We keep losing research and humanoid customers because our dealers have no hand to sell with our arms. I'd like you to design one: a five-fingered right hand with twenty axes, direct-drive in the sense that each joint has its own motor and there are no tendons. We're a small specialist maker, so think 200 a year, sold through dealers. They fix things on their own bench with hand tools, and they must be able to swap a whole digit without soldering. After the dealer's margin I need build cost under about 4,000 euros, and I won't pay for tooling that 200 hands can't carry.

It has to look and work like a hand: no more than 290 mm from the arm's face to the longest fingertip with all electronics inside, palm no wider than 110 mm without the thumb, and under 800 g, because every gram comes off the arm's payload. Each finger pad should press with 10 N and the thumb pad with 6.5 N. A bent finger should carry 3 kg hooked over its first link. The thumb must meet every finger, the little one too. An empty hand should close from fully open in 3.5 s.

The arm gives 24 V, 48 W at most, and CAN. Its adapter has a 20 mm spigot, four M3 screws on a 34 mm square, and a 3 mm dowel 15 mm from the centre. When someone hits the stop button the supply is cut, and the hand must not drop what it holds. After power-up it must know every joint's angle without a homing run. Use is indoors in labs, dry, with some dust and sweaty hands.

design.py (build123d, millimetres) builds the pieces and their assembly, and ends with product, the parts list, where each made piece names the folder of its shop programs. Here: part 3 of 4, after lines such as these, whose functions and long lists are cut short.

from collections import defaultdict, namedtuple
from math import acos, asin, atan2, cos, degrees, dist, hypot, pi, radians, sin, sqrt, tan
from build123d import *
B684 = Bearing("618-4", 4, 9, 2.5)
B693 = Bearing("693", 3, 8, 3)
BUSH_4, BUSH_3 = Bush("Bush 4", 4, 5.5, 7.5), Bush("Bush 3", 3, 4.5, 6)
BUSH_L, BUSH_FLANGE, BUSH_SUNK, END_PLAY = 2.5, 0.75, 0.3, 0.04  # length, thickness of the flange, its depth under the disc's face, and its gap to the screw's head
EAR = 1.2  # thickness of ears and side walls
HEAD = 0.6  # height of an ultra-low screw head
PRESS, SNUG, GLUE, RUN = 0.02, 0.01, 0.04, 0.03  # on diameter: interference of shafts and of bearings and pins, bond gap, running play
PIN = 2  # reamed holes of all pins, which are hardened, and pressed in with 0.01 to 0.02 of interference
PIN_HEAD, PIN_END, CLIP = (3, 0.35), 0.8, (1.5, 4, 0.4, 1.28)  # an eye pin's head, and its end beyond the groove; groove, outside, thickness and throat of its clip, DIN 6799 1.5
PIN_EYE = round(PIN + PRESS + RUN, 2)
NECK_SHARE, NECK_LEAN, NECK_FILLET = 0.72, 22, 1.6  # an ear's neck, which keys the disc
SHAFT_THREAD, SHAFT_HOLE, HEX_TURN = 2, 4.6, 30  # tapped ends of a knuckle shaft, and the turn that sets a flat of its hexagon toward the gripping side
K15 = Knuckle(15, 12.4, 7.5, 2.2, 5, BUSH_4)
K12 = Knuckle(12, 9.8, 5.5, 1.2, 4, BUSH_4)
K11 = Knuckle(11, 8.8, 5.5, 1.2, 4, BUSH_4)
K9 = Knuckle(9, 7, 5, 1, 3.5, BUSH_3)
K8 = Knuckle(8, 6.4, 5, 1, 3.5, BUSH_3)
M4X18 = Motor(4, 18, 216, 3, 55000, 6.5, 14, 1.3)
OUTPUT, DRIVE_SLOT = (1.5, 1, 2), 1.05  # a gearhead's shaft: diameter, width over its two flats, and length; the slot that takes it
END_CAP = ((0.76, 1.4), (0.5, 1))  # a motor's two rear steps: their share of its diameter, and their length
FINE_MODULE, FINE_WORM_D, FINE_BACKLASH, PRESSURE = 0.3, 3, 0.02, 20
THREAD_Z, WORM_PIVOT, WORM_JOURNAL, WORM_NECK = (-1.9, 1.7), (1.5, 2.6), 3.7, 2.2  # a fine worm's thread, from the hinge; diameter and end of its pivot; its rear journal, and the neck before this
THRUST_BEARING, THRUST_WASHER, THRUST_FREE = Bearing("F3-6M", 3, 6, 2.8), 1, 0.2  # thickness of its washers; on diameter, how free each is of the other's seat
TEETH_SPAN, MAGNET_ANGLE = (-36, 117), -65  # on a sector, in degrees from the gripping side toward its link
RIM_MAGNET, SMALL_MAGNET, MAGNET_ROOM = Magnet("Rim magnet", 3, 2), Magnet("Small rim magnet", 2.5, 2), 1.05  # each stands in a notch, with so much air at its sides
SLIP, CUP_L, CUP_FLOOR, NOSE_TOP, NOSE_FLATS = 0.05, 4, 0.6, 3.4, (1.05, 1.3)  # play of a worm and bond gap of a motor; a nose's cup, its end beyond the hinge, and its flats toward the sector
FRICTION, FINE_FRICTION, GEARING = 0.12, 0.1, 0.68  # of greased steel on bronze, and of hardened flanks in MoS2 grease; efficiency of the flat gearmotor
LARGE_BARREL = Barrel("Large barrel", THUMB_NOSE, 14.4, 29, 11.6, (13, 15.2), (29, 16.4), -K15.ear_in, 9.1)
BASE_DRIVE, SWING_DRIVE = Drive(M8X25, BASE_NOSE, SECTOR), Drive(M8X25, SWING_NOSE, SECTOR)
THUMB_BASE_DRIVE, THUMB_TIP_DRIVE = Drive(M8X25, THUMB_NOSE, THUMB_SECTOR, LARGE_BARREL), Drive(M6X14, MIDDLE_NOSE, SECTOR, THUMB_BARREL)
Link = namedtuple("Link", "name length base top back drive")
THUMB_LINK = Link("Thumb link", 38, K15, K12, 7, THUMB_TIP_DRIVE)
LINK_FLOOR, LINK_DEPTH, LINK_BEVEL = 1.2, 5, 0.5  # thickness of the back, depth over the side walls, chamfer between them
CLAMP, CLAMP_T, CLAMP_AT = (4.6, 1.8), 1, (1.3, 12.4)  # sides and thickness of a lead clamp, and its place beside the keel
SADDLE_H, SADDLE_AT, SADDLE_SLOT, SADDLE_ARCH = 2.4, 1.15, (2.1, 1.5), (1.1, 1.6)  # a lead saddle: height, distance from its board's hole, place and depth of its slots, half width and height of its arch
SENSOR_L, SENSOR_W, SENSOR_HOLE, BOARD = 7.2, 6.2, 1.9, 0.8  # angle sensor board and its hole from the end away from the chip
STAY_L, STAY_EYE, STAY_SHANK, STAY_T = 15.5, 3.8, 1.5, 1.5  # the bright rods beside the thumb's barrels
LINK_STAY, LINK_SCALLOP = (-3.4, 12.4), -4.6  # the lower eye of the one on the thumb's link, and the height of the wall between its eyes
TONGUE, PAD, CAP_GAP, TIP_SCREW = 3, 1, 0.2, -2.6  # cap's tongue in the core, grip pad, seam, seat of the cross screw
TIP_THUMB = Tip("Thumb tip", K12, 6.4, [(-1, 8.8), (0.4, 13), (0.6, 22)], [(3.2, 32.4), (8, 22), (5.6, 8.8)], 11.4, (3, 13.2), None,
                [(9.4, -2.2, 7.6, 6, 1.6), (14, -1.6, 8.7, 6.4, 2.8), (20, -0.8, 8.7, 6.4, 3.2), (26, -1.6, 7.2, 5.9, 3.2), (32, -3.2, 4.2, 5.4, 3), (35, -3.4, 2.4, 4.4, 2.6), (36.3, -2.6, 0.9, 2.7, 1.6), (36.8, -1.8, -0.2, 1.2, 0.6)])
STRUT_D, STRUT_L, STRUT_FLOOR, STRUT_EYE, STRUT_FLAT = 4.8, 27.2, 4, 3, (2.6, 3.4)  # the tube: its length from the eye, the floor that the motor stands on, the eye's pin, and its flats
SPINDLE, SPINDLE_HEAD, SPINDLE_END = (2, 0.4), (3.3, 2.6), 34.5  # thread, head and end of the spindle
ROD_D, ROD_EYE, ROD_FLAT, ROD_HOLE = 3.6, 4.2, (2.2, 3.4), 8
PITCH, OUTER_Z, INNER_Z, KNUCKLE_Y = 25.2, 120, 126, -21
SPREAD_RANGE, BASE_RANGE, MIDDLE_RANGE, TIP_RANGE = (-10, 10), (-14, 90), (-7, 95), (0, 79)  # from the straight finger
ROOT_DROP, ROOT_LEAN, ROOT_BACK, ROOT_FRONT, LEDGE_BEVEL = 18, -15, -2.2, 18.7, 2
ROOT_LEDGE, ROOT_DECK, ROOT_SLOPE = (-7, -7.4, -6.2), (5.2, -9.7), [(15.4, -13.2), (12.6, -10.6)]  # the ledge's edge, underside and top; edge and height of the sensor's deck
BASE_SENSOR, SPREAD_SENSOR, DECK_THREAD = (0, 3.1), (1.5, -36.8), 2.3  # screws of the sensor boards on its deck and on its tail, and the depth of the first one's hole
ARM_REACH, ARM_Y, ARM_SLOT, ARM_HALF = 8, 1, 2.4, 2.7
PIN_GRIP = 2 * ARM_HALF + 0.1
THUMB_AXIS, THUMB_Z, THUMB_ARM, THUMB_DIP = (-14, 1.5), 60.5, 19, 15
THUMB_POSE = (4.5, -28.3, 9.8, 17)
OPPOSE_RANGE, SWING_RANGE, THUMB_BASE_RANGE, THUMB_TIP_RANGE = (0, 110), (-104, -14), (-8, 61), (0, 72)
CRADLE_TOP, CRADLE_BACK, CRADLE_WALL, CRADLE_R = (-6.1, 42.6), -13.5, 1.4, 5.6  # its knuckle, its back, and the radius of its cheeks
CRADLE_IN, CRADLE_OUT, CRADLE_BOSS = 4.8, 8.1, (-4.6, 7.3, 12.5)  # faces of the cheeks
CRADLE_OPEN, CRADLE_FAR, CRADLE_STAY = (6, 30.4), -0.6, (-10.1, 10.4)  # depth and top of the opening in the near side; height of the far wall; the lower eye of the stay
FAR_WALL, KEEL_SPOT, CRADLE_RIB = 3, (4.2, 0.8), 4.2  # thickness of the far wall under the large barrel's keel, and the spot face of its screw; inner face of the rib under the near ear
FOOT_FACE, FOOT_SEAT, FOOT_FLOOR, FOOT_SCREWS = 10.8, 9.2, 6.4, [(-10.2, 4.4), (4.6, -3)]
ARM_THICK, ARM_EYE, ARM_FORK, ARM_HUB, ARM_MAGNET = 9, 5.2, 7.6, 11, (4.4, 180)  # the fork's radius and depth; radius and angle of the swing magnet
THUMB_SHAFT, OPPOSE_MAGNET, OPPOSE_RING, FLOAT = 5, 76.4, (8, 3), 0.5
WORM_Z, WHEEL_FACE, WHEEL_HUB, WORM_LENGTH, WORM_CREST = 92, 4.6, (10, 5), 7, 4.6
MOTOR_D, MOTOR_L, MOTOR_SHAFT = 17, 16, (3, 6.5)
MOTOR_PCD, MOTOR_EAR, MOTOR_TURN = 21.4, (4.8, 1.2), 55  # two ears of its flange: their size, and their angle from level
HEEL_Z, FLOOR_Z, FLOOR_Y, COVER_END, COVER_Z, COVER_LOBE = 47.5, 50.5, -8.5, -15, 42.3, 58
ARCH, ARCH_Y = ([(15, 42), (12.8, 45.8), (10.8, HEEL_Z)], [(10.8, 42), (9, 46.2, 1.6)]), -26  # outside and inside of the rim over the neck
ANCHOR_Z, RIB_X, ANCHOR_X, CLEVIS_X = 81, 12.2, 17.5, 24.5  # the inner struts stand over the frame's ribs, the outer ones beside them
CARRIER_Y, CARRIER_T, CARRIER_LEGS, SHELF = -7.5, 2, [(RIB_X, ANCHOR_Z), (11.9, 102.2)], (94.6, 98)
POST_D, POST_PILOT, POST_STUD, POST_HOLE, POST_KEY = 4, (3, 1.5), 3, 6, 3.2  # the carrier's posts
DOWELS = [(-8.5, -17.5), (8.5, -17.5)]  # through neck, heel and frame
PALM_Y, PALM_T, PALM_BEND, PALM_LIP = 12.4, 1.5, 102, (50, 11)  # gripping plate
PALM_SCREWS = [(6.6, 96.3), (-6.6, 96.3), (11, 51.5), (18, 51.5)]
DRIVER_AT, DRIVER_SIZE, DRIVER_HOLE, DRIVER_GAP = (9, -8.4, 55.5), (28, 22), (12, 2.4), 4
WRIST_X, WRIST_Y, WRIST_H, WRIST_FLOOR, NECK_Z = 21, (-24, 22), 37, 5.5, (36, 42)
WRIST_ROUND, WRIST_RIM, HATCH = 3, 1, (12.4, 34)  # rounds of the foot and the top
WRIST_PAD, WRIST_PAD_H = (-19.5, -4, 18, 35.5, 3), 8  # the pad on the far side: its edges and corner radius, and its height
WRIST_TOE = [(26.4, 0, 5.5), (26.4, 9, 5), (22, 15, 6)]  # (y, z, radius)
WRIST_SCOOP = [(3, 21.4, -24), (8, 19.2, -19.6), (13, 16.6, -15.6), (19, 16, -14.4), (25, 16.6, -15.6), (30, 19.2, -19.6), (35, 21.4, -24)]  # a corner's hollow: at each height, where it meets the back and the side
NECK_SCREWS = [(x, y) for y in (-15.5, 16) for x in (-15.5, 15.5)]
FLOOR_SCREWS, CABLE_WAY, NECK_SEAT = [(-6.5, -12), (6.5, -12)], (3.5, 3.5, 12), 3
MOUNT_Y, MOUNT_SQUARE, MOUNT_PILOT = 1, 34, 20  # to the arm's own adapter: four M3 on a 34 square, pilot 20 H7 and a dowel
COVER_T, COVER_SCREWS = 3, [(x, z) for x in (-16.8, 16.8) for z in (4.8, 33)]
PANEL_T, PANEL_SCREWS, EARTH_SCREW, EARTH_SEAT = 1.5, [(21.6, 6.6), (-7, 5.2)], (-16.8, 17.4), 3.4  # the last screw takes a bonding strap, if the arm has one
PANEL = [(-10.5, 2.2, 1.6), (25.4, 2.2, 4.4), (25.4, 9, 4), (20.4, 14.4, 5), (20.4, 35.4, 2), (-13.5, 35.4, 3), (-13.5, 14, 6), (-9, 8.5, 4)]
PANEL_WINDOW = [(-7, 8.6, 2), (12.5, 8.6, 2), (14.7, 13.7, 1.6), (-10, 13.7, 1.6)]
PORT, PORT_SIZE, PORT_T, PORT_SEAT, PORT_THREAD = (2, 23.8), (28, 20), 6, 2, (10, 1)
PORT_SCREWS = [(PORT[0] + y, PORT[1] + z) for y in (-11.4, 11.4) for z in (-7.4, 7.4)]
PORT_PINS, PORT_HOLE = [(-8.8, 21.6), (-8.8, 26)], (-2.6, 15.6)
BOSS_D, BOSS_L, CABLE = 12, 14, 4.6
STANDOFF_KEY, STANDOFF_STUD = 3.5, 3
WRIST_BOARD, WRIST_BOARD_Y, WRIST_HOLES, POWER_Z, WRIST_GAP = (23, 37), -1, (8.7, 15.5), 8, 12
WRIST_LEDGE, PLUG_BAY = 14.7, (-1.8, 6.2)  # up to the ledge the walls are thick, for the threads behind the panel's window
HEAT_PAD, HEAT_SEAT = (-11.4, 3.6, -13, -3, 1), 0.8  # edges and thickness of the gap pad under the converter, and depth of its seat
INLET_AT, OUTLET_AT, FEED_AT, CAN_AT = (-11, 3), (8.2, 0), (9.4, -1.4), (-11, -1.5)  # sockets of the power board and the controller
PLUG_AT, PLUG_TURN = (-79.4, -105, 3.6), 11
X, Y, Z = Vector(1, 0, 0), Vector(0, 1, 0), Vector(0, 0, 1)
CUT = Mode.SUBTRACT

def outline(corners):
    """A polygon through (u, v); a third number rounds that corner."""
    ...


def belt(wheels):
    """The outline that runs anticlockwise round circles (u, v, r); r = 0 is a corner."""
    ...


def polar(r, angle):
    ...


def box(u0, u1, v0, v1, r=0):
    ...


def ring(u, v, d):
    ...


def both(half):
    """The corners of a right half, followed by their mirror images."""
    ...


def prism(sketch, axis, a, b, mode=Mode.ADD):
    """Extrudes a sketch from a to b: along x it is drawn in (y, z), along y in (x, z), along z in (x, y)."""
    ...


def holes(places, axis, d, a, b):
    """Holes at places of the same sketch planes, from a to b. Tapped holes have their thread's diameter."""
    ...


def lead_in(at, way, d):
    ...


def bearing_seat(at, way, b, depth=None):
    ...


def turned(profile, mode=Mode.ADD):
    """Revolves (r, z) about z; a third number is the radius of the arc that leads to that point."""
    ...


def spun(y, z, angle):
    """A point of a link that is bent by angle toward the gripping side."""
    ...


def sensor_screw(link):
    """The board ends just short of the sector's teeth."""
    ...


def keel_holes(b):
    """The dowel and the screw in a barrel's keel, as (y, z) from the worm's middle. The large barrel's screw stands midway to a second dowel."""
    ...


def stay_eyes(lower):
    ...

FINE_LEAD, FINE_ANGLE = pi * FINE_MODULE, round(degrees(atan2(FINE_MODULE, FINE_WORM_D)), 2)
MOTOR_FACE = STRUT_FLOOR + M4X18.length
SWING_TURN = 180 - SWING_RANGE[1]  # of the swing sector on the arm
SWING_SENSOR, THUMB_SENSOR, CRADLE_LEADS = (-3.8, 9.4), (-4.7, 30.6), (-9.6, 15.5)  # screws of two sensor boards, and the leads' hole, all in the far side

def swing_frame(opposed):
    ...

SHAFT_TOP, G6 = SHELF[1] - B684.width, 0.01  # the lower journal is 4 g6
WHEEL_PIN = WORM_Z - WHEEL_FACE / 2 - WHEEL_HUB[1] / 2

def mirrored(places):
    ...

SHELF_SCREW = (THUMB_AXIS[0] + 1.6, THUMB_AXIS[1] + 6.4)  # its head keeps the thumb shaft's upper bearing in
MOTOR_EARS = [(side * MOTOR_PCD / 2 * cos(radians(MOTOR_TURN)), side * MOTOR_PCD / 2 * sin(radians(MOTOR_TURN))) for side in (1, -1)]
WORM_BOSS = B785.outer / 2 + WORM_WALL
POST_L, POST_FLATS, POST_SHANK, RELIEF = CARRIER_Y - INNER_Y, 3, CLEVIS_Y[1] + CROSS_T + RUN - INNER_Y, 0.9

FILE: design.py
POST_PROFILE = [(0, -POST_STUD), (0.8, -POST_STUD), (1, 0.2 - POST_STUD), (1, -RELIEF), (0.72, -RELIEF), (0.72, 0), (STRUT_EYE / 2, 0), (STRUT_EYE / 2, POST_SHANK), (POST_D / 2, POST_SHANK), (POST_D / 2, POST_L),
                (POST_PILOT[0] / 2 - RUN / 2, POST_L), (POST_PILOT[0] / 2 - RUN / 2, POST_L + POST_PILOT[1] - 0.2), (POST_PILOT[0] / 2 - 0.2, POST_L + POST_PILOT[1]), (0, POST_L + POST_PILOT[1])]


def make_carrier_post():
    """Screws into the frame; its pilot sets the carrier's bearing seat over the heel's, and the lower two are the inner struts' pins"""
    top = POST_PROFILE[-1][1]
    with BuildPart() as part:
        turned(POST_PROFILE)
        holes([(0, 0)], "z", 2, top - POST_HOLE, top)
        for side in (1, -1):
            prism(box(side * POST_KEY / 2, side * POST_D, -POST_D, POST_D), "z", POST_L - POST_FLATS, top, CUT)
    return part.part


PALM_OUTLINE = [(7, 48.5, 2), (21, 48.5, 3), (31, PALM_BEND - 4), (31, PALM_BEND), (-20, PALM_BEND), (-20, 89, 4), (7, 85, 6)]
PALM_WINDOW = [(14, 66, 2), (19, 66, 2), (24, 92, 3), (14, 92, 3)]
PALM_RADIUS = 2


def make_palm_plate():
    """The gripping face, with a lip that leans back to the knuckle bar"""
    angle, lip = PALM_LIP
    centre = Vector(PALM_Y - PALM_RADIUS, PALM_BEND)
    at = lambda r, a: centre + Vector(cos(radians(a)), sin(radians(a))) * r
    along, inner, outer = Vector(-sin(radians(angle)), cos(radians(angle))) * lip, PALM_RADIUS, PALM_RADIUS + PALM_T
    with BuildPart() as part:
        prism(outline(PALM_OUTLINE), "y", PALM_Y, PALM_Y + PALM_T)
        with BuildSketch(mode=Mode.PRIVATE) as bend:
            with BuildLine():
                ThreePointArc(at(outer, 0), at(outer, angle / 2), at(outer, angle))
                Polyline(at(outer, angle), at(outer, angle) + along, at(inner, angle) + along, at(inner, angle))
                ThreePointArc(at(inner, angle), at(inner, angle / 2), at(inner, 0))
                Line(at(inner, 0), at(outer, 0))
            make_face()
        prism(bend.sketch, "x", PALM_OUTLINE[4][0], PALM_OUTLINE[3][0])
        prism(outline(PALM_WINDOW), "y", PALM_Y, 20, CUT)
        holes(PALM_SCREWS, "y", 2.4, PALM_Y, 20)
    return part.part


PAD_OUTLINE = [(8.5, 55, 2), (20.5, 55, 2), (29.5, 101, 2), (-18.5, 101, 2), (-18.5, 90.2, 3), (8.5, 86.2, 6)]


def make_palm_pad():
    """Grip pad"""
    with BuildPart() as part:
        prism(outline(PAD_OUTLINE), "y", PALM_Y + PALM_T, PALM_Y + PALM_T + PAD)
        prism(outline(PALM_WINDOW), "y", PALM_Y, 20, CUT)
        holes(PALM_SCREWS[:2], "y", 5, PALM_Y, 20)
    return part.part


HEEL_X, HEEL_BEVEL, HEEL_SOCKET = 23.5, 4, (1.5, 44.5, 3.2, 7.8)
HEEL_PLAN = [(15, -22.8), (19.2, -16.6), (19.2, COVER_END + 1, 1.5), (HEEL_X, COVER_END + 1), (HEEL_X, 20, 8)]
DRIVER_POSTS = [(DRIVER_AT[0] + side * DRIVER_HOLE[0], DRIVER_AT[1] + DRIVER_HOLE[1]) for side in (-1, 1)]


def make_heel():
    """Carries the frame, the thumb shaft's lower bearing and the driver boards."""
    low = NECK_Z[1]
    with BuildPart() as part:
        prism(outline(both(HEEL_PLAN)), "z", low, HEEL_Z)
        prism(outline(both([(HEEL_X - HEEL_BEVEL, low), (HEEL_X, low + HEEL_BEVEL), (HEEL_X, 60)])), "y", -30, 30, Mode.INTERSECT)
        prism(outline(both(ARCH[0])) - outline(both(ARCH[1])), "y", ARCH_Y, HEEL_PLAN[0][1])
        # posts for the driver boards and the palm plate
        for x, y in DRIVER_POSTS:
            prism(ring(x, y, 4.6), "z", HEEL_Z, DRIVER_AT[2])
        (left, z), (right, _) = PALM_SCREWS[2:]
        prism(box(left - 2.2, right + 2.2, PALM_Y - 3.6, PALM_Y, 0.5), "z", HEEL_Z, z + 2.2)
        holes(NECK_SCREWS[2:], "z", 6, HEEL_Z - NECK_SEAT, 60)
        holes(PALM_SCREWS[2:], "y", 2, PALM_Y - 3.6, PALM_Y)
        holes(DRIVER_POSTS, "z", 2, DRIVER_AT[2] - 4.5, DRIVER_AT[2])
        bearing_seat((*THUMB_AXIS, HEEL_Z), -Z, B684)
        holes([THUMB_AXIS], "z", B684.outer - 1.4, low, HEEL_Z)
        holes([CABLE_WAY[:2]], "z", CABLE_WAY[2], low, HEEL_Z)
        holes(NECK_SCREWS, "z", 3.4, low, HEEL_Z)
        holes(FLOOR_SCREWS, "z", 3, low, HEEL_Z)
        holes(DOWELS, "z", PIN, low, HEEL_Z)
        for x, y in DOWELS:
            lead_in((x, y, HEEL_Z), -Z, PIN)
        holes([HEEL_SOCKET[:2]], "y", HEEL_SOCKET[2], HEEL_PLAN[0][1], HEEL_PLAN[0][1] + HEEL_SOCKET[3])
    return part.part


# ======================================================================== wrist

NECK_X, NECK_Y, WAIST_R, WAIST_GROOVE = 19, (-21.5, 19.8), 13, (0.9, 1.8)  # depth and height of the groove round the waist's foot
NECK_NOTCH, NECK_WEDGE = (2.4, 7.6), 12.6


def waist(inset=0):
    return box(0.6 + inset - NECK_X, NECK_X - 0.6 - inset, NECK_Y[0] + inset, NECK_Y[1] - 0.8 - inset, WAIST_R - inset)

def make_neck():
    """The wrist's lid: a round, stepped waist with a wedge at each side. The four long screws clamp through sleeves that show in its corners."""
    (low, high), (deep, wide), (start, end) = NECK_Z, WAIST_GROOVE, NECK_NOTCH
    with BuildPart() as part:
        prism(box(-NECK_X, NECK_X, *NECK_Y, 4), "z", low, WRIST_H)
        prism(waist() + outline(both([(NECK_X, end), (NECK_X - 0.4, NECK_WEDGE + 2)])), "z", WRIST_H, high)
        prism(box(-30, 30, -30, start + 1) - waist(deep), "z", WRIST_H, WRIST_H + wide, CUT)
        holes(NECK_SCREWS, "z", 7, WRIST_H, high)
        for side in (1, -1):
            prism(box(side * 14.4, side * 25, start, end, 2), "z", WRIST_H, high, CUT)
        holes(NECK_SCREWS, "z", 3.4, low, high)
        holes([CABLE_WAY[:2]], "z", CABLE_WAY[2], low, high)
        holes(DOWELS, "z", PIN_EYE, low, high)
    return part.part


WRIST_POSTS = [(x * WRIST_HOLES[0], WRIST_BOARD_Y + y * WRIST_HOLES[1]) for x in (-1, 1) for y in (-1, 1)]
MOUNT_HOLES = [(x * MOUNT_SQUARE / 2, MOUNT_Y + y * MOUNT_SQUARE / 2) for x in (-1, 1) for y in (-1, 1)]
MOUNT_DOWEL = (0, MOUNT_Y + 15)
WRIST_ROOM = both([(12.4, -20.5, 3.1), (12.4, -11.8, 1.5), (17, -11.8, 3), (17, 11.4, 3), (12.4, 11.4, 1.5), (12.4, 18.6, 3.1)])


def wrist_plan():
    return outline(both([(WRIST_X, WRIST_Y[0], 3), (WRIST_X, WRIST_Y[1], 2)]))


def scoop(side, x, y):
    """What is taken off a rear corner at one height: all outside an arc from the back to the side."""
    a, b, far = Vector(side * (x - 0.6), WRIST_Y[0] - 0.6), Vector(side * (WRIST_X + 0.3), y + 1.2), Vector(side * (WRIST_X + 4), WRIST_Y[0] - 4)
    with BuildSketch(mode=Mode.PRIVATE) as corner:
        with BuildLine():
            SagittaArc(a, b, -side * 0.08 * (b - a).length)
            Polyline(b, (far.X, b.Y), far, (a.X, far.Y), a)
        make_face()
    return corner.sketch


def make_wrist_housing():
    """Holds the power board and the controller, and bolts to the arm."""
    (back, front), wall = WRIST_Y, -WRIST_X + PANEL_T
    with BuildPart() as part:
        prism(wrist_plan(), "z", 0, WRIST_H)
        fillet(part.faces().sort_by(Axis.Z)[-1].edges(), WRIST_RIM)
        prism(box(front - 4, 30, 0, 18), "x", -30, 30, CUT)
        prism(outline([(front - 4, 0), *WRIST_TOE, (front, 18), (front - 4, 18)]), "x", -WRIST_X, WRIST_X)
        prism(outline(both([(WRIST_X, 0, WRIST_ROUND), (WRIST_X, WRIST_H + 1)])), "y", -30, 30, Mode.INTERSECT)
        for side in (1, -1):
            loft([Plane.XY.offset(z) * scoop(side, x, y) for z, x, y in WRIST_SCOOP], mode=CUT)
        prism(box(*WRIST_PAD), "x", WRIST_X - 3, WRIST_X + WRIST_PAD_H)
        prism(box(-NECK_X - RUN, NECK_X + RUN, NECK_Y[0] - RUN, NECK_Y[1] + RUN, 4), "z", NECK_Z[0], WRIST_H, CUT)
        # room for two boards, which go in from above, with a bay for the supply's plug; under them a seat for the gap pad and a pit for the sockets' pins
        prism(outline(WRIST_ROOM), "z", WRIST_LEDGE, WRIST_H, CUT)
        prism(box(-12.4, 12.4, -20.5, 18.6, 3.1), "z", POWER_Z, WRIST_LEDGE, CUT)
        prism(box(-17, 0, *PLUG_BAY, 3.1), "z", POWER_Z, WRIST_LEDGE, CUT)
        prism(box(-12.4, 12.4, -14, 11.4, 3.1), "z", POWER_Z - HEAT_SEAT, POWER_Z, CUT)
        prism(outline([(-12.4, -2, 3.1), (5, -2, 1), (5, -8.6, 3.1), (12.4, -8.6, 3.1), (12.4, 11.4, 3.1), (-12.4, 11.4, 3.1)]), "z", WRIST_FLOOR, POWER_Z, CUT)
        prism(box(-HATCH[0], HATCH[0], POWER_Z, HATCH[1], 2.05), "y", back, -17, CUT)
        holes(WRIST_POSTS, "z", 2, POWER_Z - 4.4, POWER_Z)
        holes(NECK_SCREWS, "z", 3, NECK_Z[0] - 10, NECK_Z[0])
        holes(COVER_SCREWS, "y", 2, back, back + 4.6)
        # seat of the side panel, with its window and the cable's way
        prism(outline(PANEL), "x", -30, wall, CUT)
        prism(outline(PANEL_WINDOW), "x", -30, -10, CUT)
        holes([PORT], "x", 9, -30, -15)
        holes(PORT_SCREWS + PANEL_SCREWS, "x", 2, wall, wall + 4)
        holes([EARTH_SCREW], "x", 2, -WRIST_X, -11)
        holes([EARTH_SCREW], "x", 4.2, -WRIST_X, -WRIST_X + EARTH_SEAT)
        # mounting face
        holes([(0, MOUNT_Y)], "z", MOUNT_PILOT, 0, 3)
        holes(MOUNT_HOLES, "z", 3, 0, 6.5)
        holes([MOUNT_DOWEL], "z", 3.02, 0, 5)
    return part.part


def make_wrist_cover():
    """Closes the hatch to the boards' test pads: four corner bosses round a raised panel."""
    back = WRIST_Y[0]
    face, crown = back - COVER_T, back - COVER_T - 4
    with BuildPart() as part:
        prism(outline(both([(20.2, 0.6, 3.6), (20.2, 8, 3), (16.6, 13, 6), (16.6, 25, 6), (20.2, 30, 3), (20.2, 36.8, 3.6)])), "y", face, back)
        fillet(part.faces().sort_by(Axis.Y)[0].edges(), 1.2)
        loft([Plane.XZ.offset(-face) * outline(both([(13.6, 1.9, 1), (13.2, 35, 4.5)])), Plane.XZ.offset(-crown) * outline(both([(12.4, 2.6, 0.8), (10.6, 29.6, 3)]))])
        prism(outline(both([(7.6, 0), (6.4, 6.2, 1)])), "y", crown, face, CUT)
        # seams between the corners and the middle
        for side in (1, -1):
            prism(box(side * 13.8, side * 14.4, 0, WRIST_H + 1), "y", face, face + 0.5, CUT)
        holes(COVER_SCREWS, "y", 2.4, face, back)
        holes(COVER_SCREWS, "y", 4.4, face, face + 1.9)
    return part.part


def make_side_panel():
    with BuildPart() as part:
        prism(offset(outline(PANEL), -0.3, mode=Mode.PRIVATE), "x", -WRIST_X, -WRIST_X + PANEL_T)
        prism(outline(PANEL_WINDOW), "x", -30, 0, CUT)
        holes([PORT], "x", 9, -30, 0)
        holes(PORT_SCREWS + PANEL_SCREWS, "x", 2.4, -30, 0)
    return part.part


def make_connector_plate():
    (y, z), (w, h), face = PORT, PORT_SIZE, -WRIST_X - PORT_T
    with BuildPart() as part:
        prism(box(y - w / 2, y + w / 2, z - h / 2, z + h / 2, 3), "x", face, -WRIST_X)
        chamfer(part.faces().sort_by(Axis.X)[0].edges(), 0.5)
        holes([PORT], "x", PORT_THREAD[0], face, 0)
        holes(PORT_SCREWS, "x", 2.2, face, 0)
        holes(PORT_SCREWS, "x", 4, face, face + PORT_SEAT)
        # three spare holes
        holes(PORT_PINS, "x", 3, face, face + 0.6)
        holes(PORT_PINS + [PORT_HOLE], "x", 1.5, face, 0)
    return part.part


BOSS_BORE = 6.5
RELIEF_BARB, RELIEF_SQUEEZE = (0.6, 1), 0.2  # height and land of the strain relief's barb, and how much its spigot is over the boss's mouth
BOSS_PROFILE = [(BOSS_BORE / 2, -5), (4.5, -5), (5, -4.5), (5, -1.5), (4.3, -1.5), (4.3, 0), (7.7, 0), (7.7, 1.4), (7.2, 1.9), (6.6, 1.9), (6.6, 2.8), (BOSS_D / 2, 3.2), (BOSS_D / 2, BOSS_L - 0.8), (BOSS_D / 2 - 0.8, BOSS_L),
                (4, BOSS_L), (4, BOSS_L - 5), (BOSS_BORE / 2, BOSS_L - 5)]


def make_cable_boss():
    with BuildPart() as part:
        turned(BOSS_PROFILE)
    return part.part


# ======================================================================== boards, bare

def board(w, h, places, d, thickness=BOARD):
    with BuildPart() as part:
        prism(box(-w / 2, w / 2, -h / 2, h / 2, 1), "z", 0, thickness)
        holes(places, "z", d, 0, thickness)
    return part.part


SENSOR_HOLES = [(0, SENSOR_HOLE - SENSOR_L / 2)]
DRIVER_HOLES = mirrored([DRIVER_HOLE])
WRIST_BOARD_HOLES = [(x, y - WRIST_BOARD_Y) for x, y in WRIST_POSTS]
WRIST_BOARD_T, FEED_PITCH = 1.6, 4.8


def make_sensor_board(): return board(SENSOR_W, SENSOR_L, SENSOR_HOLES, 1.8)
def make_driver_board(): return board(*DRIVER_SIZE, DRIVER_HOLES, 2.2)
def make_power_board(): return board(*WRIST_BOARD, WRIST_BOARD_HOLES, 2.2, WRIST_BOARD_T)


def make_controller_board():
    """The three wires of each pole are soldered into one hole."""
    with BuildPart() as part:
        add(board(*WRIST_BOARD, WRIST_BOARD_HOLES, 2.2, WRIST_BOARD_T))
        holes([(FEED_AT[0], FEED_AT[1] + side * FEED_PITCH / 2) for side in (1, -1)], "z", 1.55, 0, WRIST_BOARD_T)
    return part.part


# ======================================================================== bought parts

def revolved(profile):
    with BuildPart() as part:
        turned(profile)
    return part.part


def sleeve(bore, d, a, b):
    return revolved([(bore / 2, a), (d / 2, a), (d / 2, b), (bore / 2, b)])


def screw(d, length, head, high, key):
    """A socket screw; the head bears on z = 0."""
    with BuildPart() as part:
        turned([(0, -length), (d * 0.38, -length), (d / 2, -length + d * 0.12), (d / 2, 0), (head / 2, 0), (head / 2, high * 0.85), (head / 2 - high * 0.15, high), (0, high)])
        with BuildSketch(Plane.XY.offset(high)):
            RegularPolygon(key / 2, 6, major_radius=False)
        extrude(amount=-max(0.55 * high, 0.5), mode=CUT)
    return part.part


def set_screw(d, length):
    with BuildPart() as part:
        turned([(0, -length), (d * 0.38, -length), (d / 2, -length + d * 0.12), (d / 2, 0), (0, 0)])
        with BuildSketch():
            RegularPolygon(0.45, 6, major_radius=False)
        extrude(amount=-0.8, mode=CUT)
    return part.part


def standoff(length, stud):
    """A hexagon that stands on z = 0, with a stud below and a blind thread above."""
    with BuildPart() as part:
        with BuildSketch():
            RegularPolygon(STANDOFF_KEY / 2, 6, major_radius=False)
        extrude(amount=length)
        turned([(0, -stud), (0.76, -stud), (1, 0.24 - stud), (1, 0), (0, 0)])
        holes([(0, 0)], "z", 2, length - max(STANDOFF_STUD, length / 2), length)
    return part.part


def oversize(d, length):
    """The cross pins of the thumb's steel shaft are only snug."""
    return d + (SNUG if length == WHEEL_HUB[0] else PRESS)


def dowel(d, length):
    r = oversize(d, length) / 2
    return revolved([(0, 0), (r - 0.2, 0), (r, 0.2), (r, length - 0.2), (r - 0.2, length), (0, length)])


def race(b):
    return b.bore / 2 + 0.15 * (b.outer - b.bore)


def raceway(b, gap):
    """The track that the balls run in, from one shoulder to the other."""
    r, middle = race(b) + gap, b.width / 2
    return [(r, middle - 0.6 + gap), (r - 0.25, middle - 0.3 + gap), (r - 0.25, middle + 0.3 - gap), (r, middle + 0.6 - gap)]


def inner_ring(b):
    r, w = b.bore / 2, b.width
    return revolved([(r + 0.1, 0), (race(b), 0), *raceway(b, 0), (race(b), w), (r + 0.1, w), (r, w - 0.1), (r, 0.1)])


def outer_ring(b):
    r, lip, w = race(b) + 0.04, b.outer / 2 - 0.5, b.width
    return revolved([(r, 0.25), (lip, 0.25), (lip, 0), (b.outer / 2 - 0.15, 0), (b.outer / 2, 0.15), (b.outer / 2, w - 0.15), (b.outer / 2 - 0.15, w), (lip, w), (lip, w - 0.25), (r, w - 0.25),
                     *raceway(b, 0.04)[::-1]])


def shaft_washer(b):
    return sleeve(b.bore, b.outer - THRUST_FREE, b.width - THRUST_WASHER, b.width)


def housing_washer(b):
    inner, outer, top = (b.bore + THRUST_FREE) / 2, b.outer / 2, b.width - THRUST_WASHER - 0.04
    return revolved([(inner, 0), (outer, 0), (outer, THRUST_WASHER), (outer - 0.25, THRUST_WASHER), (outer - 0.25, top), (inner + 0.15, top), (inner + 0.15, THRUST_WASHER), (inner, THRUST_WASHER)])


def bush(b):
    """Its inner end is z = 0."""
    r, under = (b.outer + GLUE) / 2, BUSH_L - BUSH_FLANGE
    return revolved([(b.bore / 2, 0), (r - 0.15, 0), (r, 0.3), (r, under), (b.flange / 2, under), (b.flange / 2, BUSH_L), (b.bore / 2, BUSH_L)])


def e_clip():
    """It opens toward +x."""
    groove, d, thick, throat = CLIP
    with BuildPart() as part:
        prism(ring(0, 0, d) - ring(0, 0, groove) - box(0, d, -throat / 2, throat / 2), "z", 0, thick)
    return part.part


def gearmotor(m):
    """Gearhead and motor in one can, whose face is z = 0."""
    r, bore, seam, ((first, a), (second, b)) = m.d / 2, (OUTPUT[0] + SLIP) / 2, -0.45 * m.length, END_CAP
    rear = [(r, a + b - m.length), (first * r, a + b - m.length), (first * r, b - m.length), (second * r, b - m.length), (second * r, -m.length), (0, -m.length)]
    return revolved([(0, -2), (bore, -2), (bore, 0), (r, 0), (r, seam), (r - 0.1, seam - 0.1), (r, seam - 0.2), *rear])


def output_shaft():
    d, flats, length = OUTPUT
    with BuildPart() as part:
        turned([(0, RUN - 2), (d / 2, RUN - 2), (d / 2, length), (0, length)])
        for side in (1, -1):
            prism(box(side * flats / 2, side * d, -d, d), "z", 0, length, CUT)
    return part.part


def heat_pad():
    """Leads the converter's heat into the wrist housing"""
    with BuildPart() as part:
        prism(box(*HEAT_PAD[:4], 2), "z", 0, HEAT_PAD[4])
    return part.part


def flat_gearmotor():
    """Its face is z = 0; its back shows in the middle window."""
    r, back = MOTOR_D / 2, -MOTOR_L
    with BuildPart() as part:
        turned([(1.53, 0), (1.53, -3), (0, -3), (0, back + 1.2), (1.2, back + 1.2), (1.2, back), (2.2, back), (2.2, back + 0.8), (3, back + 0.8), (3, back), (3.8, back), (3.8, back + 0.5),
                (r - 1.4, back + 0.5), (r - 1.4, back + 1), (r - 0.9, back + 1), (r - 0.9, back), (r, back), (r, 0)])
        for ear in MOTOR_EARS:
            prism(belt([(*ear, MOTOR_EAR[0] / 2), (0, 0, WORM_BOSS)]) - ring(0, 0, WORM_BOSS), "z", -MOTOR_EAR[1], 0)
        holes(MOTOR_EARS, "z", 2.4, -MOTOR_EAR[1], 0)
    return part.part


def gearmotor_shaft():
    d, length = MOTOR_SHAFT
    with BuildPart() as part:
        turned([(0, -2.97), (d / 2, -2.97), (d / 2, 0), (d / 2 - 0.01, 0.1), (d / 2 - 0.01, length), (0, length)])
        prism(box(-2, 2, -2, -d / 2 + 0.3), "z", 1.5, length, CUT)
    return part.part


def strain_relief():
    """Moulded onto the cable; its sleeve lines the way into the wrist. A barb behind the boss takes a pull on the cable, and the tight spigot a twist."""
    end, catch, r, spigot, (high, land) = -BOSS_L - PORT_T - 3, BOSS_PROFILE[0][1] - BOSS_L, BOSS_BORE / 2, 4 + RELIEF_SQUEEZE / 2, RELIEF_BARB
    return revolved([(CABLE / 2, end), (r - 0.25, end), (r + high, catch - land), (r + high, catch), (r - 0.05, catch), (r - 0.05, -5), (spigot - 0.3, -5), (spigot, -4), (spigot, 0),
                     (4.6, 0), (4.6, 3.4), (4.2, 3.9), (3.2, 3.9), (3.2, 4.6), (3.8, 4.9), (3.8, 6.2), (3, 6.6), (3.3, 7.6), (2.9, 8.4), (CABLE / 2, 8.4)])


def cable_bush():
    """Lines the way through heel and neck"""
    r, length = (CABLE_WAY[2] - GLUE) / 2, HEEL_Z - NECK_Z[0]
    return revolved([(r - 0.7, -length), (r - 0.2, -length), (r, 0.4 - length), (r, 0), (r + 1, 0), (r + 1, 0.6), (r - 0.3, 0.6), (r - 0.7, 0.2)])


def plug_body():
    """The cable enters at the origin, along +z."""
    with BuildPart() as part:
        turned([(0, 0), (2.8, 0), (3.2, 0.6), (3.2, 2), (2.6, 2.2), (2.6, 2.9), (3.3, 3.1), (3.3, 4.4), (2.7, 4.6), (2.7, 5.3), (3.4, 5.5), (3.4, 8), (0, 8)])
        with BuildPart() as grip:
            prism(outline(both([(4, 7.5), (4.4, 11, 2), (7.6, 13, 2), (7.6, 26)])), "y", -PLUG_AT[2], PLUG_AT[2])
            chamfer(grip.edges().filter_by(Axis.Y, reverse=True), 0.7)
    return part.part


def plug_shell():
    with BuildPart() as part:
        prism(box(-6, 6, -2.4, 2.4, 0.7), "z", 26, 34)
        prism(box(-5.5, 5.5, -1.9, 1.9, 0.4), "z", 27, 34, CUT)
        prism(box(-3.5, 3.5, -0.5, 0.5), "z", 27, 33)
        for side in (1, -1):
            prism(box(side * 2, side * 4, 29, 31), "y", 1.9, 3, CUT)
    return part.part


# name: thread, length, head, its height, key
CAP_SCREWS = {f"Screw M{d}x{length}": (d, length, head, d, key) for d, head, key, lengths in ((1.6, 3, 1.5, (4, 6)), (2, 3.8, 1.5, (4, 5, 8)), (3, 5.5, 2.5, (8, 16, 20))) for length in lengths}
FLAT_SCREWS = {"Knuckle screw": (2, 3, 4, HEAD, 1.3), "Large knuckle screw": (2, 3, 5.2, HEAD, 1.3), "Sensor screw": (1.6, 2, 3, HEAD, 0.9), "Flat screw M2x5": (2, 5, 4, HEAD, 1.3),
               "Flat screw M2x4": (2, 4, 4, HEAD, 1.3), "Stay screw": (1.6, 3, 3, HEAD, 0.9), "Lug screw": (2, 2, 4, HEAD, 1.3)}
LUG_KINDS = ("Lug screw", "Sensor screw")
SCREWS = CAP_SCREWS | FLAT_SCREWS
KNUCKLES = [K15, K12, K11, K9, K8]
SPACER = (3.2, 6, 0, NECK_Z[1] - WRIST_H)


def size_of(m):
    return f"{m.d}x{m.length:g}"


# ======================================================================== where everything stands

places, bodies = defaultdict(list), defaultdict(list, palm=[])
joins, joints, loops, couples, drives, tools, cables = [], [], [], [], [], [], []
motors = {}  # by axis: the gearmotor, its body, and the frame of its face
HERE = Location()  # the palm's frame: x from the index to the little finger, y toward the gripping side
STAND = Rot(0, 0, 90)  # the hand stands with its thumb toward -y


def put(piece, at=HERE, body="palm"):
    places[piece].append(at)
    bodies[body].append(f"{piece}-{len(places[piece])}")
    return bodies[body][-1]


def point(frame, *p):
    return (frame * Pos(*p)).position


def way(frame, *v):
    return point(frame, *v) - frame.position


def listed(v):
    return [round(c, 9) for c in point(STAND, *v)]


def facing(at, z, y=None):
    """The frame at a point whose z, and perhaps y, are given."""
    return Location(Plane(at, z_dir=z, x_dir=Vector(y).cross(Vector(z)) if y else None))


def step(copies, frame, direction, travel):
    return {"put": [copies] if isinstance(copies, str) else list(copies), "from": listed(way(frame, *direction).normalized()), "travel": travel}


def fasten(kind, frame, spots, direction, body="palm"):
    """Screws whose heads bear at the spots and look in that direction."""
    return step([put(kind, frame * facing(spot, direction), body) for spot in spots], frame, direction, SCREWS[kind][1] + 3)


def bearing(b, frame, inner_body, outer_body, seat):
    """Stands on the frame's z = 0; its outer ring is pressed into the seat."""
    rings = [put(f"{b.name} inner ring", frame, inner_body), put(f"{b.name} outer ring", frame, outer_body)]
    joins.append([rings[1], seat, "press"])
    return rings


def pin(length, frame, spot, body, seat, direction=(-1, 0, 0), d=PIN):
    """A plain dowel, pressed in with retaining compound."""
    name = put(f"Pin {d}x{length}", frame * facing(Vector(spot) - Vector(direction) * (length / 2), direction), body)
    joins.append([name, seat, "press"])
    return step(name, frame, direction, length + 6)


def clipped_pin(frame, head, direction, clip_from, body, seat):
    """An eye pin, whose head bears at that spot and looks in that direction, and the clip at its other end."""
    along = -Vector(direction)
    name = put("Eye pin", frame * facing(head, along), body)
    clip = put("E-clip", frame * Location(Plane(Vector(head) + along * (PIN_GRIP + 0.025), x_dir=-Vector(clip_from), z_dir=along)), body)
    joins.extend([[name, seat, "press"], [clip, name, "snap"]])
    return [step(name, frame, direction, PIN_GRIP + 6), step(clip, frame, clip_from, 5)]


def glued(piece, at, body, seat):
    name = put(piece, at, body)
    joins.append([name, seat, "glue"])
    return name


def hinge(name, lower, upper, frame, axis, limits, pose):
    joints.append({"name": name, "type": "hinge", "on": lower, "moves": upper, "at": listed(frame.position), "axis": listed(way(frame, *axis)), "range": [v - pose for v in limits]})


def sensor(frame, body):
    """An angle sensor board, screwed down; the frame's origin is its hole."""
    return [step(put("Sensor board", frame * Pos(0, -SENSOR_HOLES[0][1], 0), body), frame, (0, 0, 1), 10), fasten("Sensor screw", frame, [(0, 0, BOARD)], (0, 0, 1), body)]


def saddle(frame, body, board_step):
    """Bonded to a sensor board over its soldered leads; the frame's origin is the board's hole."""
    name = put("Lead saddle", frame * facing((0, SADDLE_AT + CLAMP_T, BOARD), -Y, Z), body)
    joins.append([name, board_step["put"][0], "glue"])
    return step(name, frame, (0, 0, 1), 8)


def motorised(axis, m, case_at, case_body, seat, shaft_at, shaft_body, torque, turns):
    """A gearmotor, bonded in its seat, that drives an axis with so many times its torque, and turns so many times as fast."""
    unit = [glued(f"Gearmotor {size_of(m)}", case_at, case_body, seat), put(f"Output shaft {size_of(m)}", shaft_at, shaft_body)]
    drives.append({"joint": axis, "by": unit, "rated": round(torque * m.rated / 1000, 2), "peak": round(torque * m.peak / 1000, 2), "speed": round(6 * m.rpm / m.ratio / turns)})
    motors[axis] = (m, case_body, case_at)
    return unit


def worm_drive(d, frame, body, host, wheel, angle, groups, sense=1):
    """The drive of the last hinge, on the host; the frame's +y points from the hinge to the worm, and the sector is turned against it by that angle. Gives the steps that fit it."""
    axis, b, teeth = joints[-1]["name"], d.barrel, d.sector.teeth
    spindle, at, face = f"{axis} worm", frame * Pos(0, d.sector.apart, 0), Pos(0, 0, -d.nose.reach)
    spin, flank = at * Rot(0, 0, 270 + teeth * angle), radians(PRESSURE)
    holder, worm = put(d.nose.name, at, body), put(d.nose.worm, spin, spindle)
    joints.append({"name": spindle, "type": "hinge", "on": body, "moves": spindle, "at": listed(at.position), "axis": listed(way(at, 0, 0, 1))})
    couples.append({"follows": spindle, "drive": axis, "ratio": sense * teeth, "between": [worm, wheel]})
    # a newton at the teeth takes so many mN m at the worm: for its flanks, its two journals and the end of its pivot
    effort = FINE_WORM_D / 2 * tan(radians(FINE_ANGLE) + atan2(FINE_FRICTION, cos(flank))) + FINE_FRICTION * (tan(flank) * (WORM_JOURNAL + WORM_PIVOT[0]) / 4 + WORM_PIVOT[0] / 5)
    unit = motorised(axis, d.motor, at * face, body, holder, spin * face, spindle, d.sector.pitch / effort, teeth)
    thrust = glued("Thrust disc", at * Pos(0, 0, WORM_PIVOT[1]), body, holder)
    steps, group = [{"put": [holder]}, step(thrust, at, (0, 0, -1), d.nose.reach + 12), step(worm, at, (0, 0, -1), d.nose.reach + 12), step(unit, at, (0, 0, -1), 10)], f"@{axis} drive"
    if d.nose.thrust:
        washers = [put(f"{d.nose.thrust.name} shaft washer", spin * face, spindle), put(f"{d.nose.thrust.name} housing washer", at * face, body)]
        steps.insert(-1, step(washers, at, (0, 0, -1), 10))
    groups.append({"group": group[1:], "steps": steps})
    if not b:
        joins.append([holder, host, "glue"])
        return [step(group, at, (0, 0, -1), 45)]
    shell, side, (dowel_at, screw_at, *second) = glued(b.name, at, body, holder), X * (1 if b.wall > 0 else -1), keel_holes(b)
    steps.append(step(shell, at, (0, 0, 1), b.rear + 6))
    if b is LARGE_BARREL:
        steps += [step(glued("Foot ring", at * Pos(0, 0, -b.rear), body, shell), at, (0, 0, -1), 10), step(glued("Worm drum", frame, body, holder), at, (0, 0, 1), 16)]
    wall, long, kind, sunk = (FAR_WALL, 6, "Screw M2x5", KEEL_SPOT[1]) if b is LARGE_BARREL else (EAR, 4, "Flat screw M2x4", 0)
    outside = side * (abs(b.wall) + wall)
    dowels = [pin(long, at, outside - side * long / 2 + Vector(0, *spot), body, shell, side) for spot in (dowel_at, *second)]
    joins.append([dowels[0]["put"][0], host, "press"])
    return [step(group, at, (0, 1, 0), 25), *dowels, fasten(kind, at, [outside - side * sunk + Vector(0, *screw_at)], side, body)]


def strut(f, root_body, foot, head, groups):
    """The drive of the last hinge, from a pin in the palm to the root's arm. Gives its frame and its group."""
    driven = joints[-1]
    name, length, (d, pitch) = driven["name"], (head - foot).length, SPINDLE
    case, spindle, rod = f"{name} tube", f"{name} spindle", f"{name} rod"
    frame = Location(Plane(foot, x_dir=Y, z_dir=head - foot))
    line, face = listed(way(frame, 0, 0, 1)), frame * Pos(0, 0, MOTOR_FACE)
    tube, screwed = put("Strut tube", frame, case), put("Strut spindle", frame, spindle)
    end = put("Short rod end" if f.z == OUTER_Z else "Long rod end", frame * Pos(0, 0, length) * Rot(180, 0, 0), rod)
    joints.extend([{"name": f"{name} trunnion", "type": "hinge", "on": "palm", "moves": case, "at": listed(foot), "axis": listed(Y)},
                   {"name": f"{name} stroke", "type": "slide", "on": case, "moves": rod, "at": listed(head), "axis": line},
                   {"name": spindle, "type": "hinge", "on": case, "moves": spindle, "at": listed(head), "axis": line}])
    loops.append({"between": [rod, root_body], "at": listed(head), "axis": listed(Y)})
    couples.append({"follows": spindle, "drive": f"{name} stroke", "ratio": -360 / pitch, "between": [screwed, end]})
    # the lever is the stroke over the angle: torque is rated where it is least, at an end of the range, and speed at its mean
    reach = lambda a: dist(Vertex(*listed(head)).rotate(Axis(driven["at"], driven["axis"]), a).center(), listed(foot))
    lever = lambda a, b: abs(reach(b) - reach(a)) / radians(b - a)
    flank = d - 0.65 * pitch
    effort = flank / 2 * tan(atan2(pitch, pi * flank) + atan2(FRICTION, cos(radians(30)))) + FRICTION * (d + SPINDLE_HEAD[0]) / 4
    unit = motorised(name, M4X18, face, case, tube, face, spindle, min(lever(a - 0.5, a + 0.5) for a in driven["range"]) / effort, 2 * pi * lever(*driven["range"]) / pitch)
    groups.append({"group": f"{name} strut", "steps": [{"put": [tube]}, step(unit, frame, (0, 0, 1), STRUT_L), step(screwed, frame, (0, 0, 1), 8),
                                                       step(glued("Strut gland", frame, case, tube), frame, (0, 0, 1), 12), step(end, frame, (0, 0, 1), ROD_HOLE)]})
    return frame, f"@{name} strut"


def knuckle(k, s, frame, at, lean, lower, upper, lower_copy, upper_copy, discs=True):
    """Sector, shaft, discs, bushes and end screws; the frame is the lower link's, moved to the hinge, and at is the upper one's."""
    axle = at * facing((0, 0, 0), X, Z)
    spindle = glued(f"Shaft {12 if k is K11 else 9 if k is K8 else k.d}", axle * Rot(0, 0, HEX_TURN), upper, upper_copy)  # a retaining compound takes up the play of its hexagon
    wheel, steps = glued(s.name, axle, upper, spindle), [step(spindle, frame, (-1, 0, 0), 2 * k.face + 4)]
    for side in (1, -1):
        seat = lower_copy
        if discs:
            seat = glued(f"Disc {k.d}", frame * facing((side * k.ear_in, 0, 0), X * side, (0, *spun(0, 1, lean))), lower, lower_copy)
            steps.append(step(seat, frame, (side, 0, 0), 6))
        liner = put(k.bush.name, frame * facing((side * k.seat, 0, 0), X * side), lower)
        joins.append([liner, seat, "press"])
        steps += [step(liner, frame, (side, 0, 0), 6), fasten("Large knuckle screw" if k.bush is BUSH_4 else "Knuckle screw", frame, [(side * k.end, 0, 0)], (side, 0, 0), upper)]
    return wheel, steps


def stay(frame, lower, x, body):
    """On the near wall's outside."""
    return [step(put("Stay", frame * facing((x, *lower), X, Z), body), frame, X, 5), fasten("Stay screw", frame, on_x(stay_eyes(lower), x + STAY_T), X, body)]


Stage = namedtuple("Stage", "part below at lower body axis angle most")  # a link, the frames under and over its hinge, their bodies, and its bend as drawn and in a fist


def link_sensor(s, at):
    return at * facing((0, LINK_FLOOR - s.back, sensor_screw(s)), Y, Z)


def clamp_x(s):
    return -CLAMP_AT[0] if s.drive.barrel.wall > 0 else CLAMP_AT[0]


def link_fittings(s, at, body, copy, passed):
    """Its sensor and its lead clamp, and a saddle if the leads go on through the next knuckle."""
    steps = sensor(link_sensor(s, at), body)
    clamp = glued("Lead clamp", at * facing((clamp_x(s), LINK_FLOOR - s.back, CLAMP_AT[1]), Z, Y), body, copy)  # its adhesive stays elastic, and peels off to change a lead
    steps += [saddle(link_sensor(s, at), body, steps[0])] if passed else []
    return steps + [step(clamp, at, Y, 16)] + (stay(at, LINK_STAY, s.base.web_out, body) if s is THUMB_LINK else [])


def tip_fittings(t, at, body, core):
    (y0, z0), (y1, z1) = t.face[:2]
    down, cap = Vector(0, y1 - y0, z1 - z0).normalized(), put(f"{t.name} cap", at, body)
    pad_at = at * facing(Vector(0, y0, z0) + down * 0.5, X.cross(down), down)
    pad = glued(f"{t.name} pad", pad_at, body, cap if t is TIP_THUMB else core)
    tools.append({"on": pad, "at": listed(point(pad_at, 0, 3, PAD)), "payload_kg": 0.65 if t is TIP_THUMB else 1})
    if t is TIP_THUMB:
        steps = [step(cap, at, Z, 18), fasten("Screw M1.6x6", at, [(t.base.web_out + 0.9, *t.screw)], X, body), step(glued("Back strip", at, body, cap), at, -Y, 5)]
    else:
        steps = [step(cap, at, -Y, 14), fasten("Screw M1.6x6", at, [(TIP_SCREW, *t.screw)], -X, body)]
    return steps + [step(pad, pad_at, Z, 5)]


def chain(name, frame, lower, lower_copy, lean, drive, parts, limits, pose, labels, groups):
    """The links of a digit from the hinge at frame outward, each moved by a drive on the link below; it comes from the back, straight into mesh. Gives the steps and each link's frame and body."""
    steps, stages, rim = [], [], Vector(0, *polar(1, MAGNET_ANGLE))
    for s, limit, angle, label in zip(parts, limits, pose, labels):
        upper, at = f"{name} {label} link", frame * Rot(-angle, 0, 0)
        copy = put(s.name if isinstance(s, Link) else f"{s.name} core", at, upper)
        hinge(f"{name} {label}", lower, upper, frame, (-1, 0, 0), limit, angle)
        wheel, fitting = knuckle(s.base, drive.sector, frame, at, lean, lower, upper, lower_copy, copy)
        magnet = glued(drive.sector.magnet.name, at * facing(rim * drive.sector.notch, rim), upper, wheel)
        extras = link_fittings(s, at, upper, copy, s is not parts[-2]) if isinstance(s, Link) else tip_fittings(s, at, upper, copy)
        groups.append({"group": upper, "steps": [{"put": [copy]}, *extras, step(wheel, at, -Z, 16), step(magnet, at, rim, 5)]})
        steps += [*worm_drive(drive, frame, lower, lower_copy, wheel, angle, groups), step(f"@{upper}", frame, -Y, 30), *fitting]
        stages.append(Stage(s, frame, at, lower, upper, f"{name} {label}", angle, limit[1]))
        if isinstance(s, Link):
            frame, lower, lower_copy, lean, drive = at * Pos(0, 0, s.length), upper, copy, NECK_LEAN, s.drive
    return steps, stages

def finger(f, groups):
    """Gives the steps that fit it to the palm, and those of its spread sensor, which hangs on its leads until the thumb's shaft is in."""
    body, pivot, outward, outer = f"{f.name} root", Pos(f.x, KNUCKLE_Y, f.z), 1 if f.x > 0 else -1, f.z == OUTER_Z
    at, arm = pivot * Rot(0, f.pose[0], 0) * Pos(0, 0, ROOT_DROP), Vector(f.arm * ARM_REACH, ARM_Y, -ROOT_DROP)
    copy = put("Right-armed root" if f.arm > 0 else "Left-armed root", at, body)
    hinge(f"{f.name} spread", "palm", body, pivot, (0, 1, 0), SPREAD_RANGE, f.pose[0])
    strut_at, group = strut(f, body, Vector((ANCHOR_X if outer else RIB_X) * outward, KNUCKLE_Y + ARM_Y, ANCHOR_Z), point(at, *arm), groups)
    boards = [at * facing((*BASE_SENSOR, ROOT_DECK[1]), Z, -Y), at * facing((f.arm * SPREAD_SENSOR[0], ROOT_FRONT, SPREAD_SENSOR[1]), Y, Z)]
    steps = [{"put": [copy]}, *sensor(boards[0], body)]
    for face, out in ((ROOT_BACK, -1), (ROOT_FRONT, 1)):
        steps.append(step(bearing(B693, at * facing((0, face, -ROOT_DROP), Y * -out), "palm", body, copy), at, (0, out, 0), 6))
    links, stages = chain(f.name, at, body, copy, ROOT_LEAN, BASE_DRIVE, (*f.links, f.tip), (BASE_RANGE, MIDDLE_RANGE, TIP_RANGE), f.pose[1:], ("base", "middle", "tip"), groups)
    steps += [*links, step(glued("Steel tab", at, body, copy), at, -Y, 5),  # the tab's adhesive stays elastic, and peels off to change a lead
              step(group, strut_at, -Z, 20), *clipped_pin(at, arm - Y * ARM_HALF, -Y, X * f.arm, body, copy)]
    groups.append({"group": f.name, "steps": steps})
    wire_finger(f, at, body, stages, boards)
    # a finger comes in a little inward of its place, past its neighbour or the lug of its wall, and is then moved over onto its stub
    return {"put": [f"@{f.name}"], "path": [listed(Y * (B693.width + 0.4)), listed(X * -outward * (2.2 if outer else 1.2) + Y * 0.3), listed(Y * 60)]}, sensor(boards[1], body)


def thumb(groups, carrier, heel):
    opposed, swung, *bends = THUMB_POSE
    axis, root_at = Pos(*THUMB_AXIS, 0) * Rot(0, 0, -opposed), swing_frame(opposed)
    at, body = root_at * Rot(-swung, 0, 0), "thumb cradle"
    arm, cradle = put("Thumb arm", root_at, "thumb arm"), put("Thumb cradle", at, body)
    hinge("thumb opposition", "palm", "thumb arm", axis * Pos(0, 0, THUMB_Z), (0, 0, -1), OPPOSE_RANGE, opposed)
    hinge("thumb swing", "thumb arm", body, root_at, (-1, 0, 0), SWING_RANGE, swung)
    # the swing drive rides in the cradle, head down, and its worm walks round a sector that is keyed to the arm
    fixed, fitting = knuckle(K12, SWING_DRIVE.sector, at, root_at * Rot(SWING_TURN, 0, 0), 0, body, "thumb arm", cradle, arm, discs=False)
    swing = worm_drive(SWING_DRIVE, at * Rot(180, 0, 0), body, cradle, fixed, SWING_RANGE[1] - swung, groups, -1)
    magnet = glued(RIM_MAGNET.name, root_at * facing((-ARM_THICK / 2, *polar(*ARM_MAGNET)), X), "thumb arm", arm)
    boards = [at * facing((-K15.ear_in, *THUMB_SENSOR), X, Z), at * facing((-CRADLE_OUT, *SWING_SENSOR), -X, -Z)]
    (inner_board, inner_screw), knuckle_at = sensor(boards[0], body), at * Pos(0, *CRADLE_TOP)
    links, stages = chain("thumb", knuckle_at, body, cradle, NECK_LEAN, THUMB_BASE_DRIVE, (THUMB_LINK, TIP_THUMB), (THUMB_BASE_RANGE, THUMB_TIP_RANGE), bends, ("base", "tip"), groups)
    groups.append({"group": "arm", "steps": [{"put": [arm]}, step(fixed, root_at, -Y, 16), step(magnet, root_at, -X, 5)]})
    groups.append({"group": "thumb", "steps": [{"put": [cradle]}, step(inner_board["put"], at, Y, 16), inner_screw, *swing, step("@arm", at, Y, 30), *fitting, *links, *sensor(boards[1], body),
                                               *stay(at, CRADLE_STAY, CRADLE_OPEN[0], body), step(put("Foot cover", at, body), at, X, 14), fasten("Screw M1.6x4", at, on_x(FOOT_SCREWS, FOOT_SEAT), X, body)]})
    wire_thumb(root_at, at, stages, boards)
    spindle, wheel = put("Thumb shaft", axis, "thumb arm"), put("Worm wheel", Pos(0, 0, WORM_Z) * axis, "thumb arm")
    magnet = glued("Opposition magnet", axis * Pos(0, 0, OPPOSE_MAGNET), "thumb arm", spindle)
    foot = bearing(B684, Pos(*THUMB_AXIS, HEEL_Z - B684.width), "thumb arm", "palm", heel)
    cross = [pin(10, axis, (0, 0, z), "thumb arm", hub, (0, 1, 0)) for z, hub in ((THUMB_Z, arm), (WHEEL_PIN, wheel))]
    joins.extend([s["put"][0], spindle, "press"] for s in cross)
    return wheel, [
        step(foot, HERE, Z, 5), {"put": [wheel], "path": [listed((-1.15, 0.45, 0)), listed((-2.8, 2.7, 0)), listed(Y * 30)]},
        step("@thumb", HERE, Y, 50), step(magnet, HERE, Y, 20), step(spindle, HERE, Z, 58),
        step(bearing(B684, Pos(*THUMB_AXIS, SHAFT_TOP), "thumb arm", "palm", carrier), HERE, Z, 5), fasten("Large knuckle screw", axis, [(0, 0, SHELF[1])], Z, "thumb arm"),
        fasten("Large knuckle screw", HERE, [(*SHELF_SCREW, SHELF[1])], Z), *cross]


def posts(name, spots, direction):
    return step([put(name, facing(spot, direction)) for spot in spots], HERE, direction, 8)


def on_x(spots, x): return [(x, y, z) for y, z in spots]
def on_y(spots, y): return [(x, y, z) for x, z in spots]
def on_z(spots, z): return [(x, y, z) for x, y in spots]


def wrist():
    side, port = -WRIST_X, facing((-WRIST_X - PORT_T, *PORT), -X)
    housing, boss, relief = put("Wrist housing"), put("Cable boss", port), put("Strain relief", port * Pos(0, 0, BOSS_L))
    plug_at = Pos(*PLUG_AT) * Rot(0, 0, PLUG_TURN) * facing((0, 0, 0), -Y, Z)
    plug = [put("Plug body", plug_at), put("Plug shell", plug_at)]
    joins.append([relief, boss, "snap"])  # boss and cable are changed as one
    return [{"put": [housing]}, step(put("Side panel"), HERE, -X, 6), fasten("Flat screw M2x4", HERE, on_x(PANEL_SCREWS, side), -X), step(put("Connector plate"), HERE, -X, 6),
            fasten("Screw M2x8", HERE, on_x(PORT_SCREWS, side - PORT_T + PORT_SEAT), -X), step(boss, HERE, -X, 8), step(relief, HERE, -X, 26), step(plug, HERE, Z, 10),
            fasten("Screw M2x4", HERE, on_x([EARTH_SCREW], side + EARTH_SEAT), -X), *wrist_boards(housing)]


def wrist_boards(housing):
    """Both boards go in from above and are plugged while the wrist is open."""
    low, high = POWER_Z + WRIST_BOARD_T, POWER_Z + WRIST_BOARD_T + WRIST_GAP
    pad = put("Heat pad", Pos(0, 0, POWER_Z - HEAT_SEAT))
    joins.append([pad, housing, "glue"])
    return [step(pad, HERE, Z, 35), step(put("Power board", Pos(0, WRIST_BOARD_Y, POWER_Z)), HERE, Z, 35), posts("Standoff 12", on_z(WRIST_POSTS, low), Z) | {"travel": 35},
            step(put("Controller board", Pos(0, WRIST_BOARD_Y, high)), HERE, Z, 20), fasten("Screw M2x4", HERE, on_z(WRIST_POSTS, high + WRIST_BOARD_T), Z) | {"travel": 20},
            step(put("Wrist cover"), HERE, -Y, 6), fasten("Screw M2x4", HERE, on_y(COVER_SCREWS, WRIST_Y[0] - COVER_T + 1.9), -Y)]
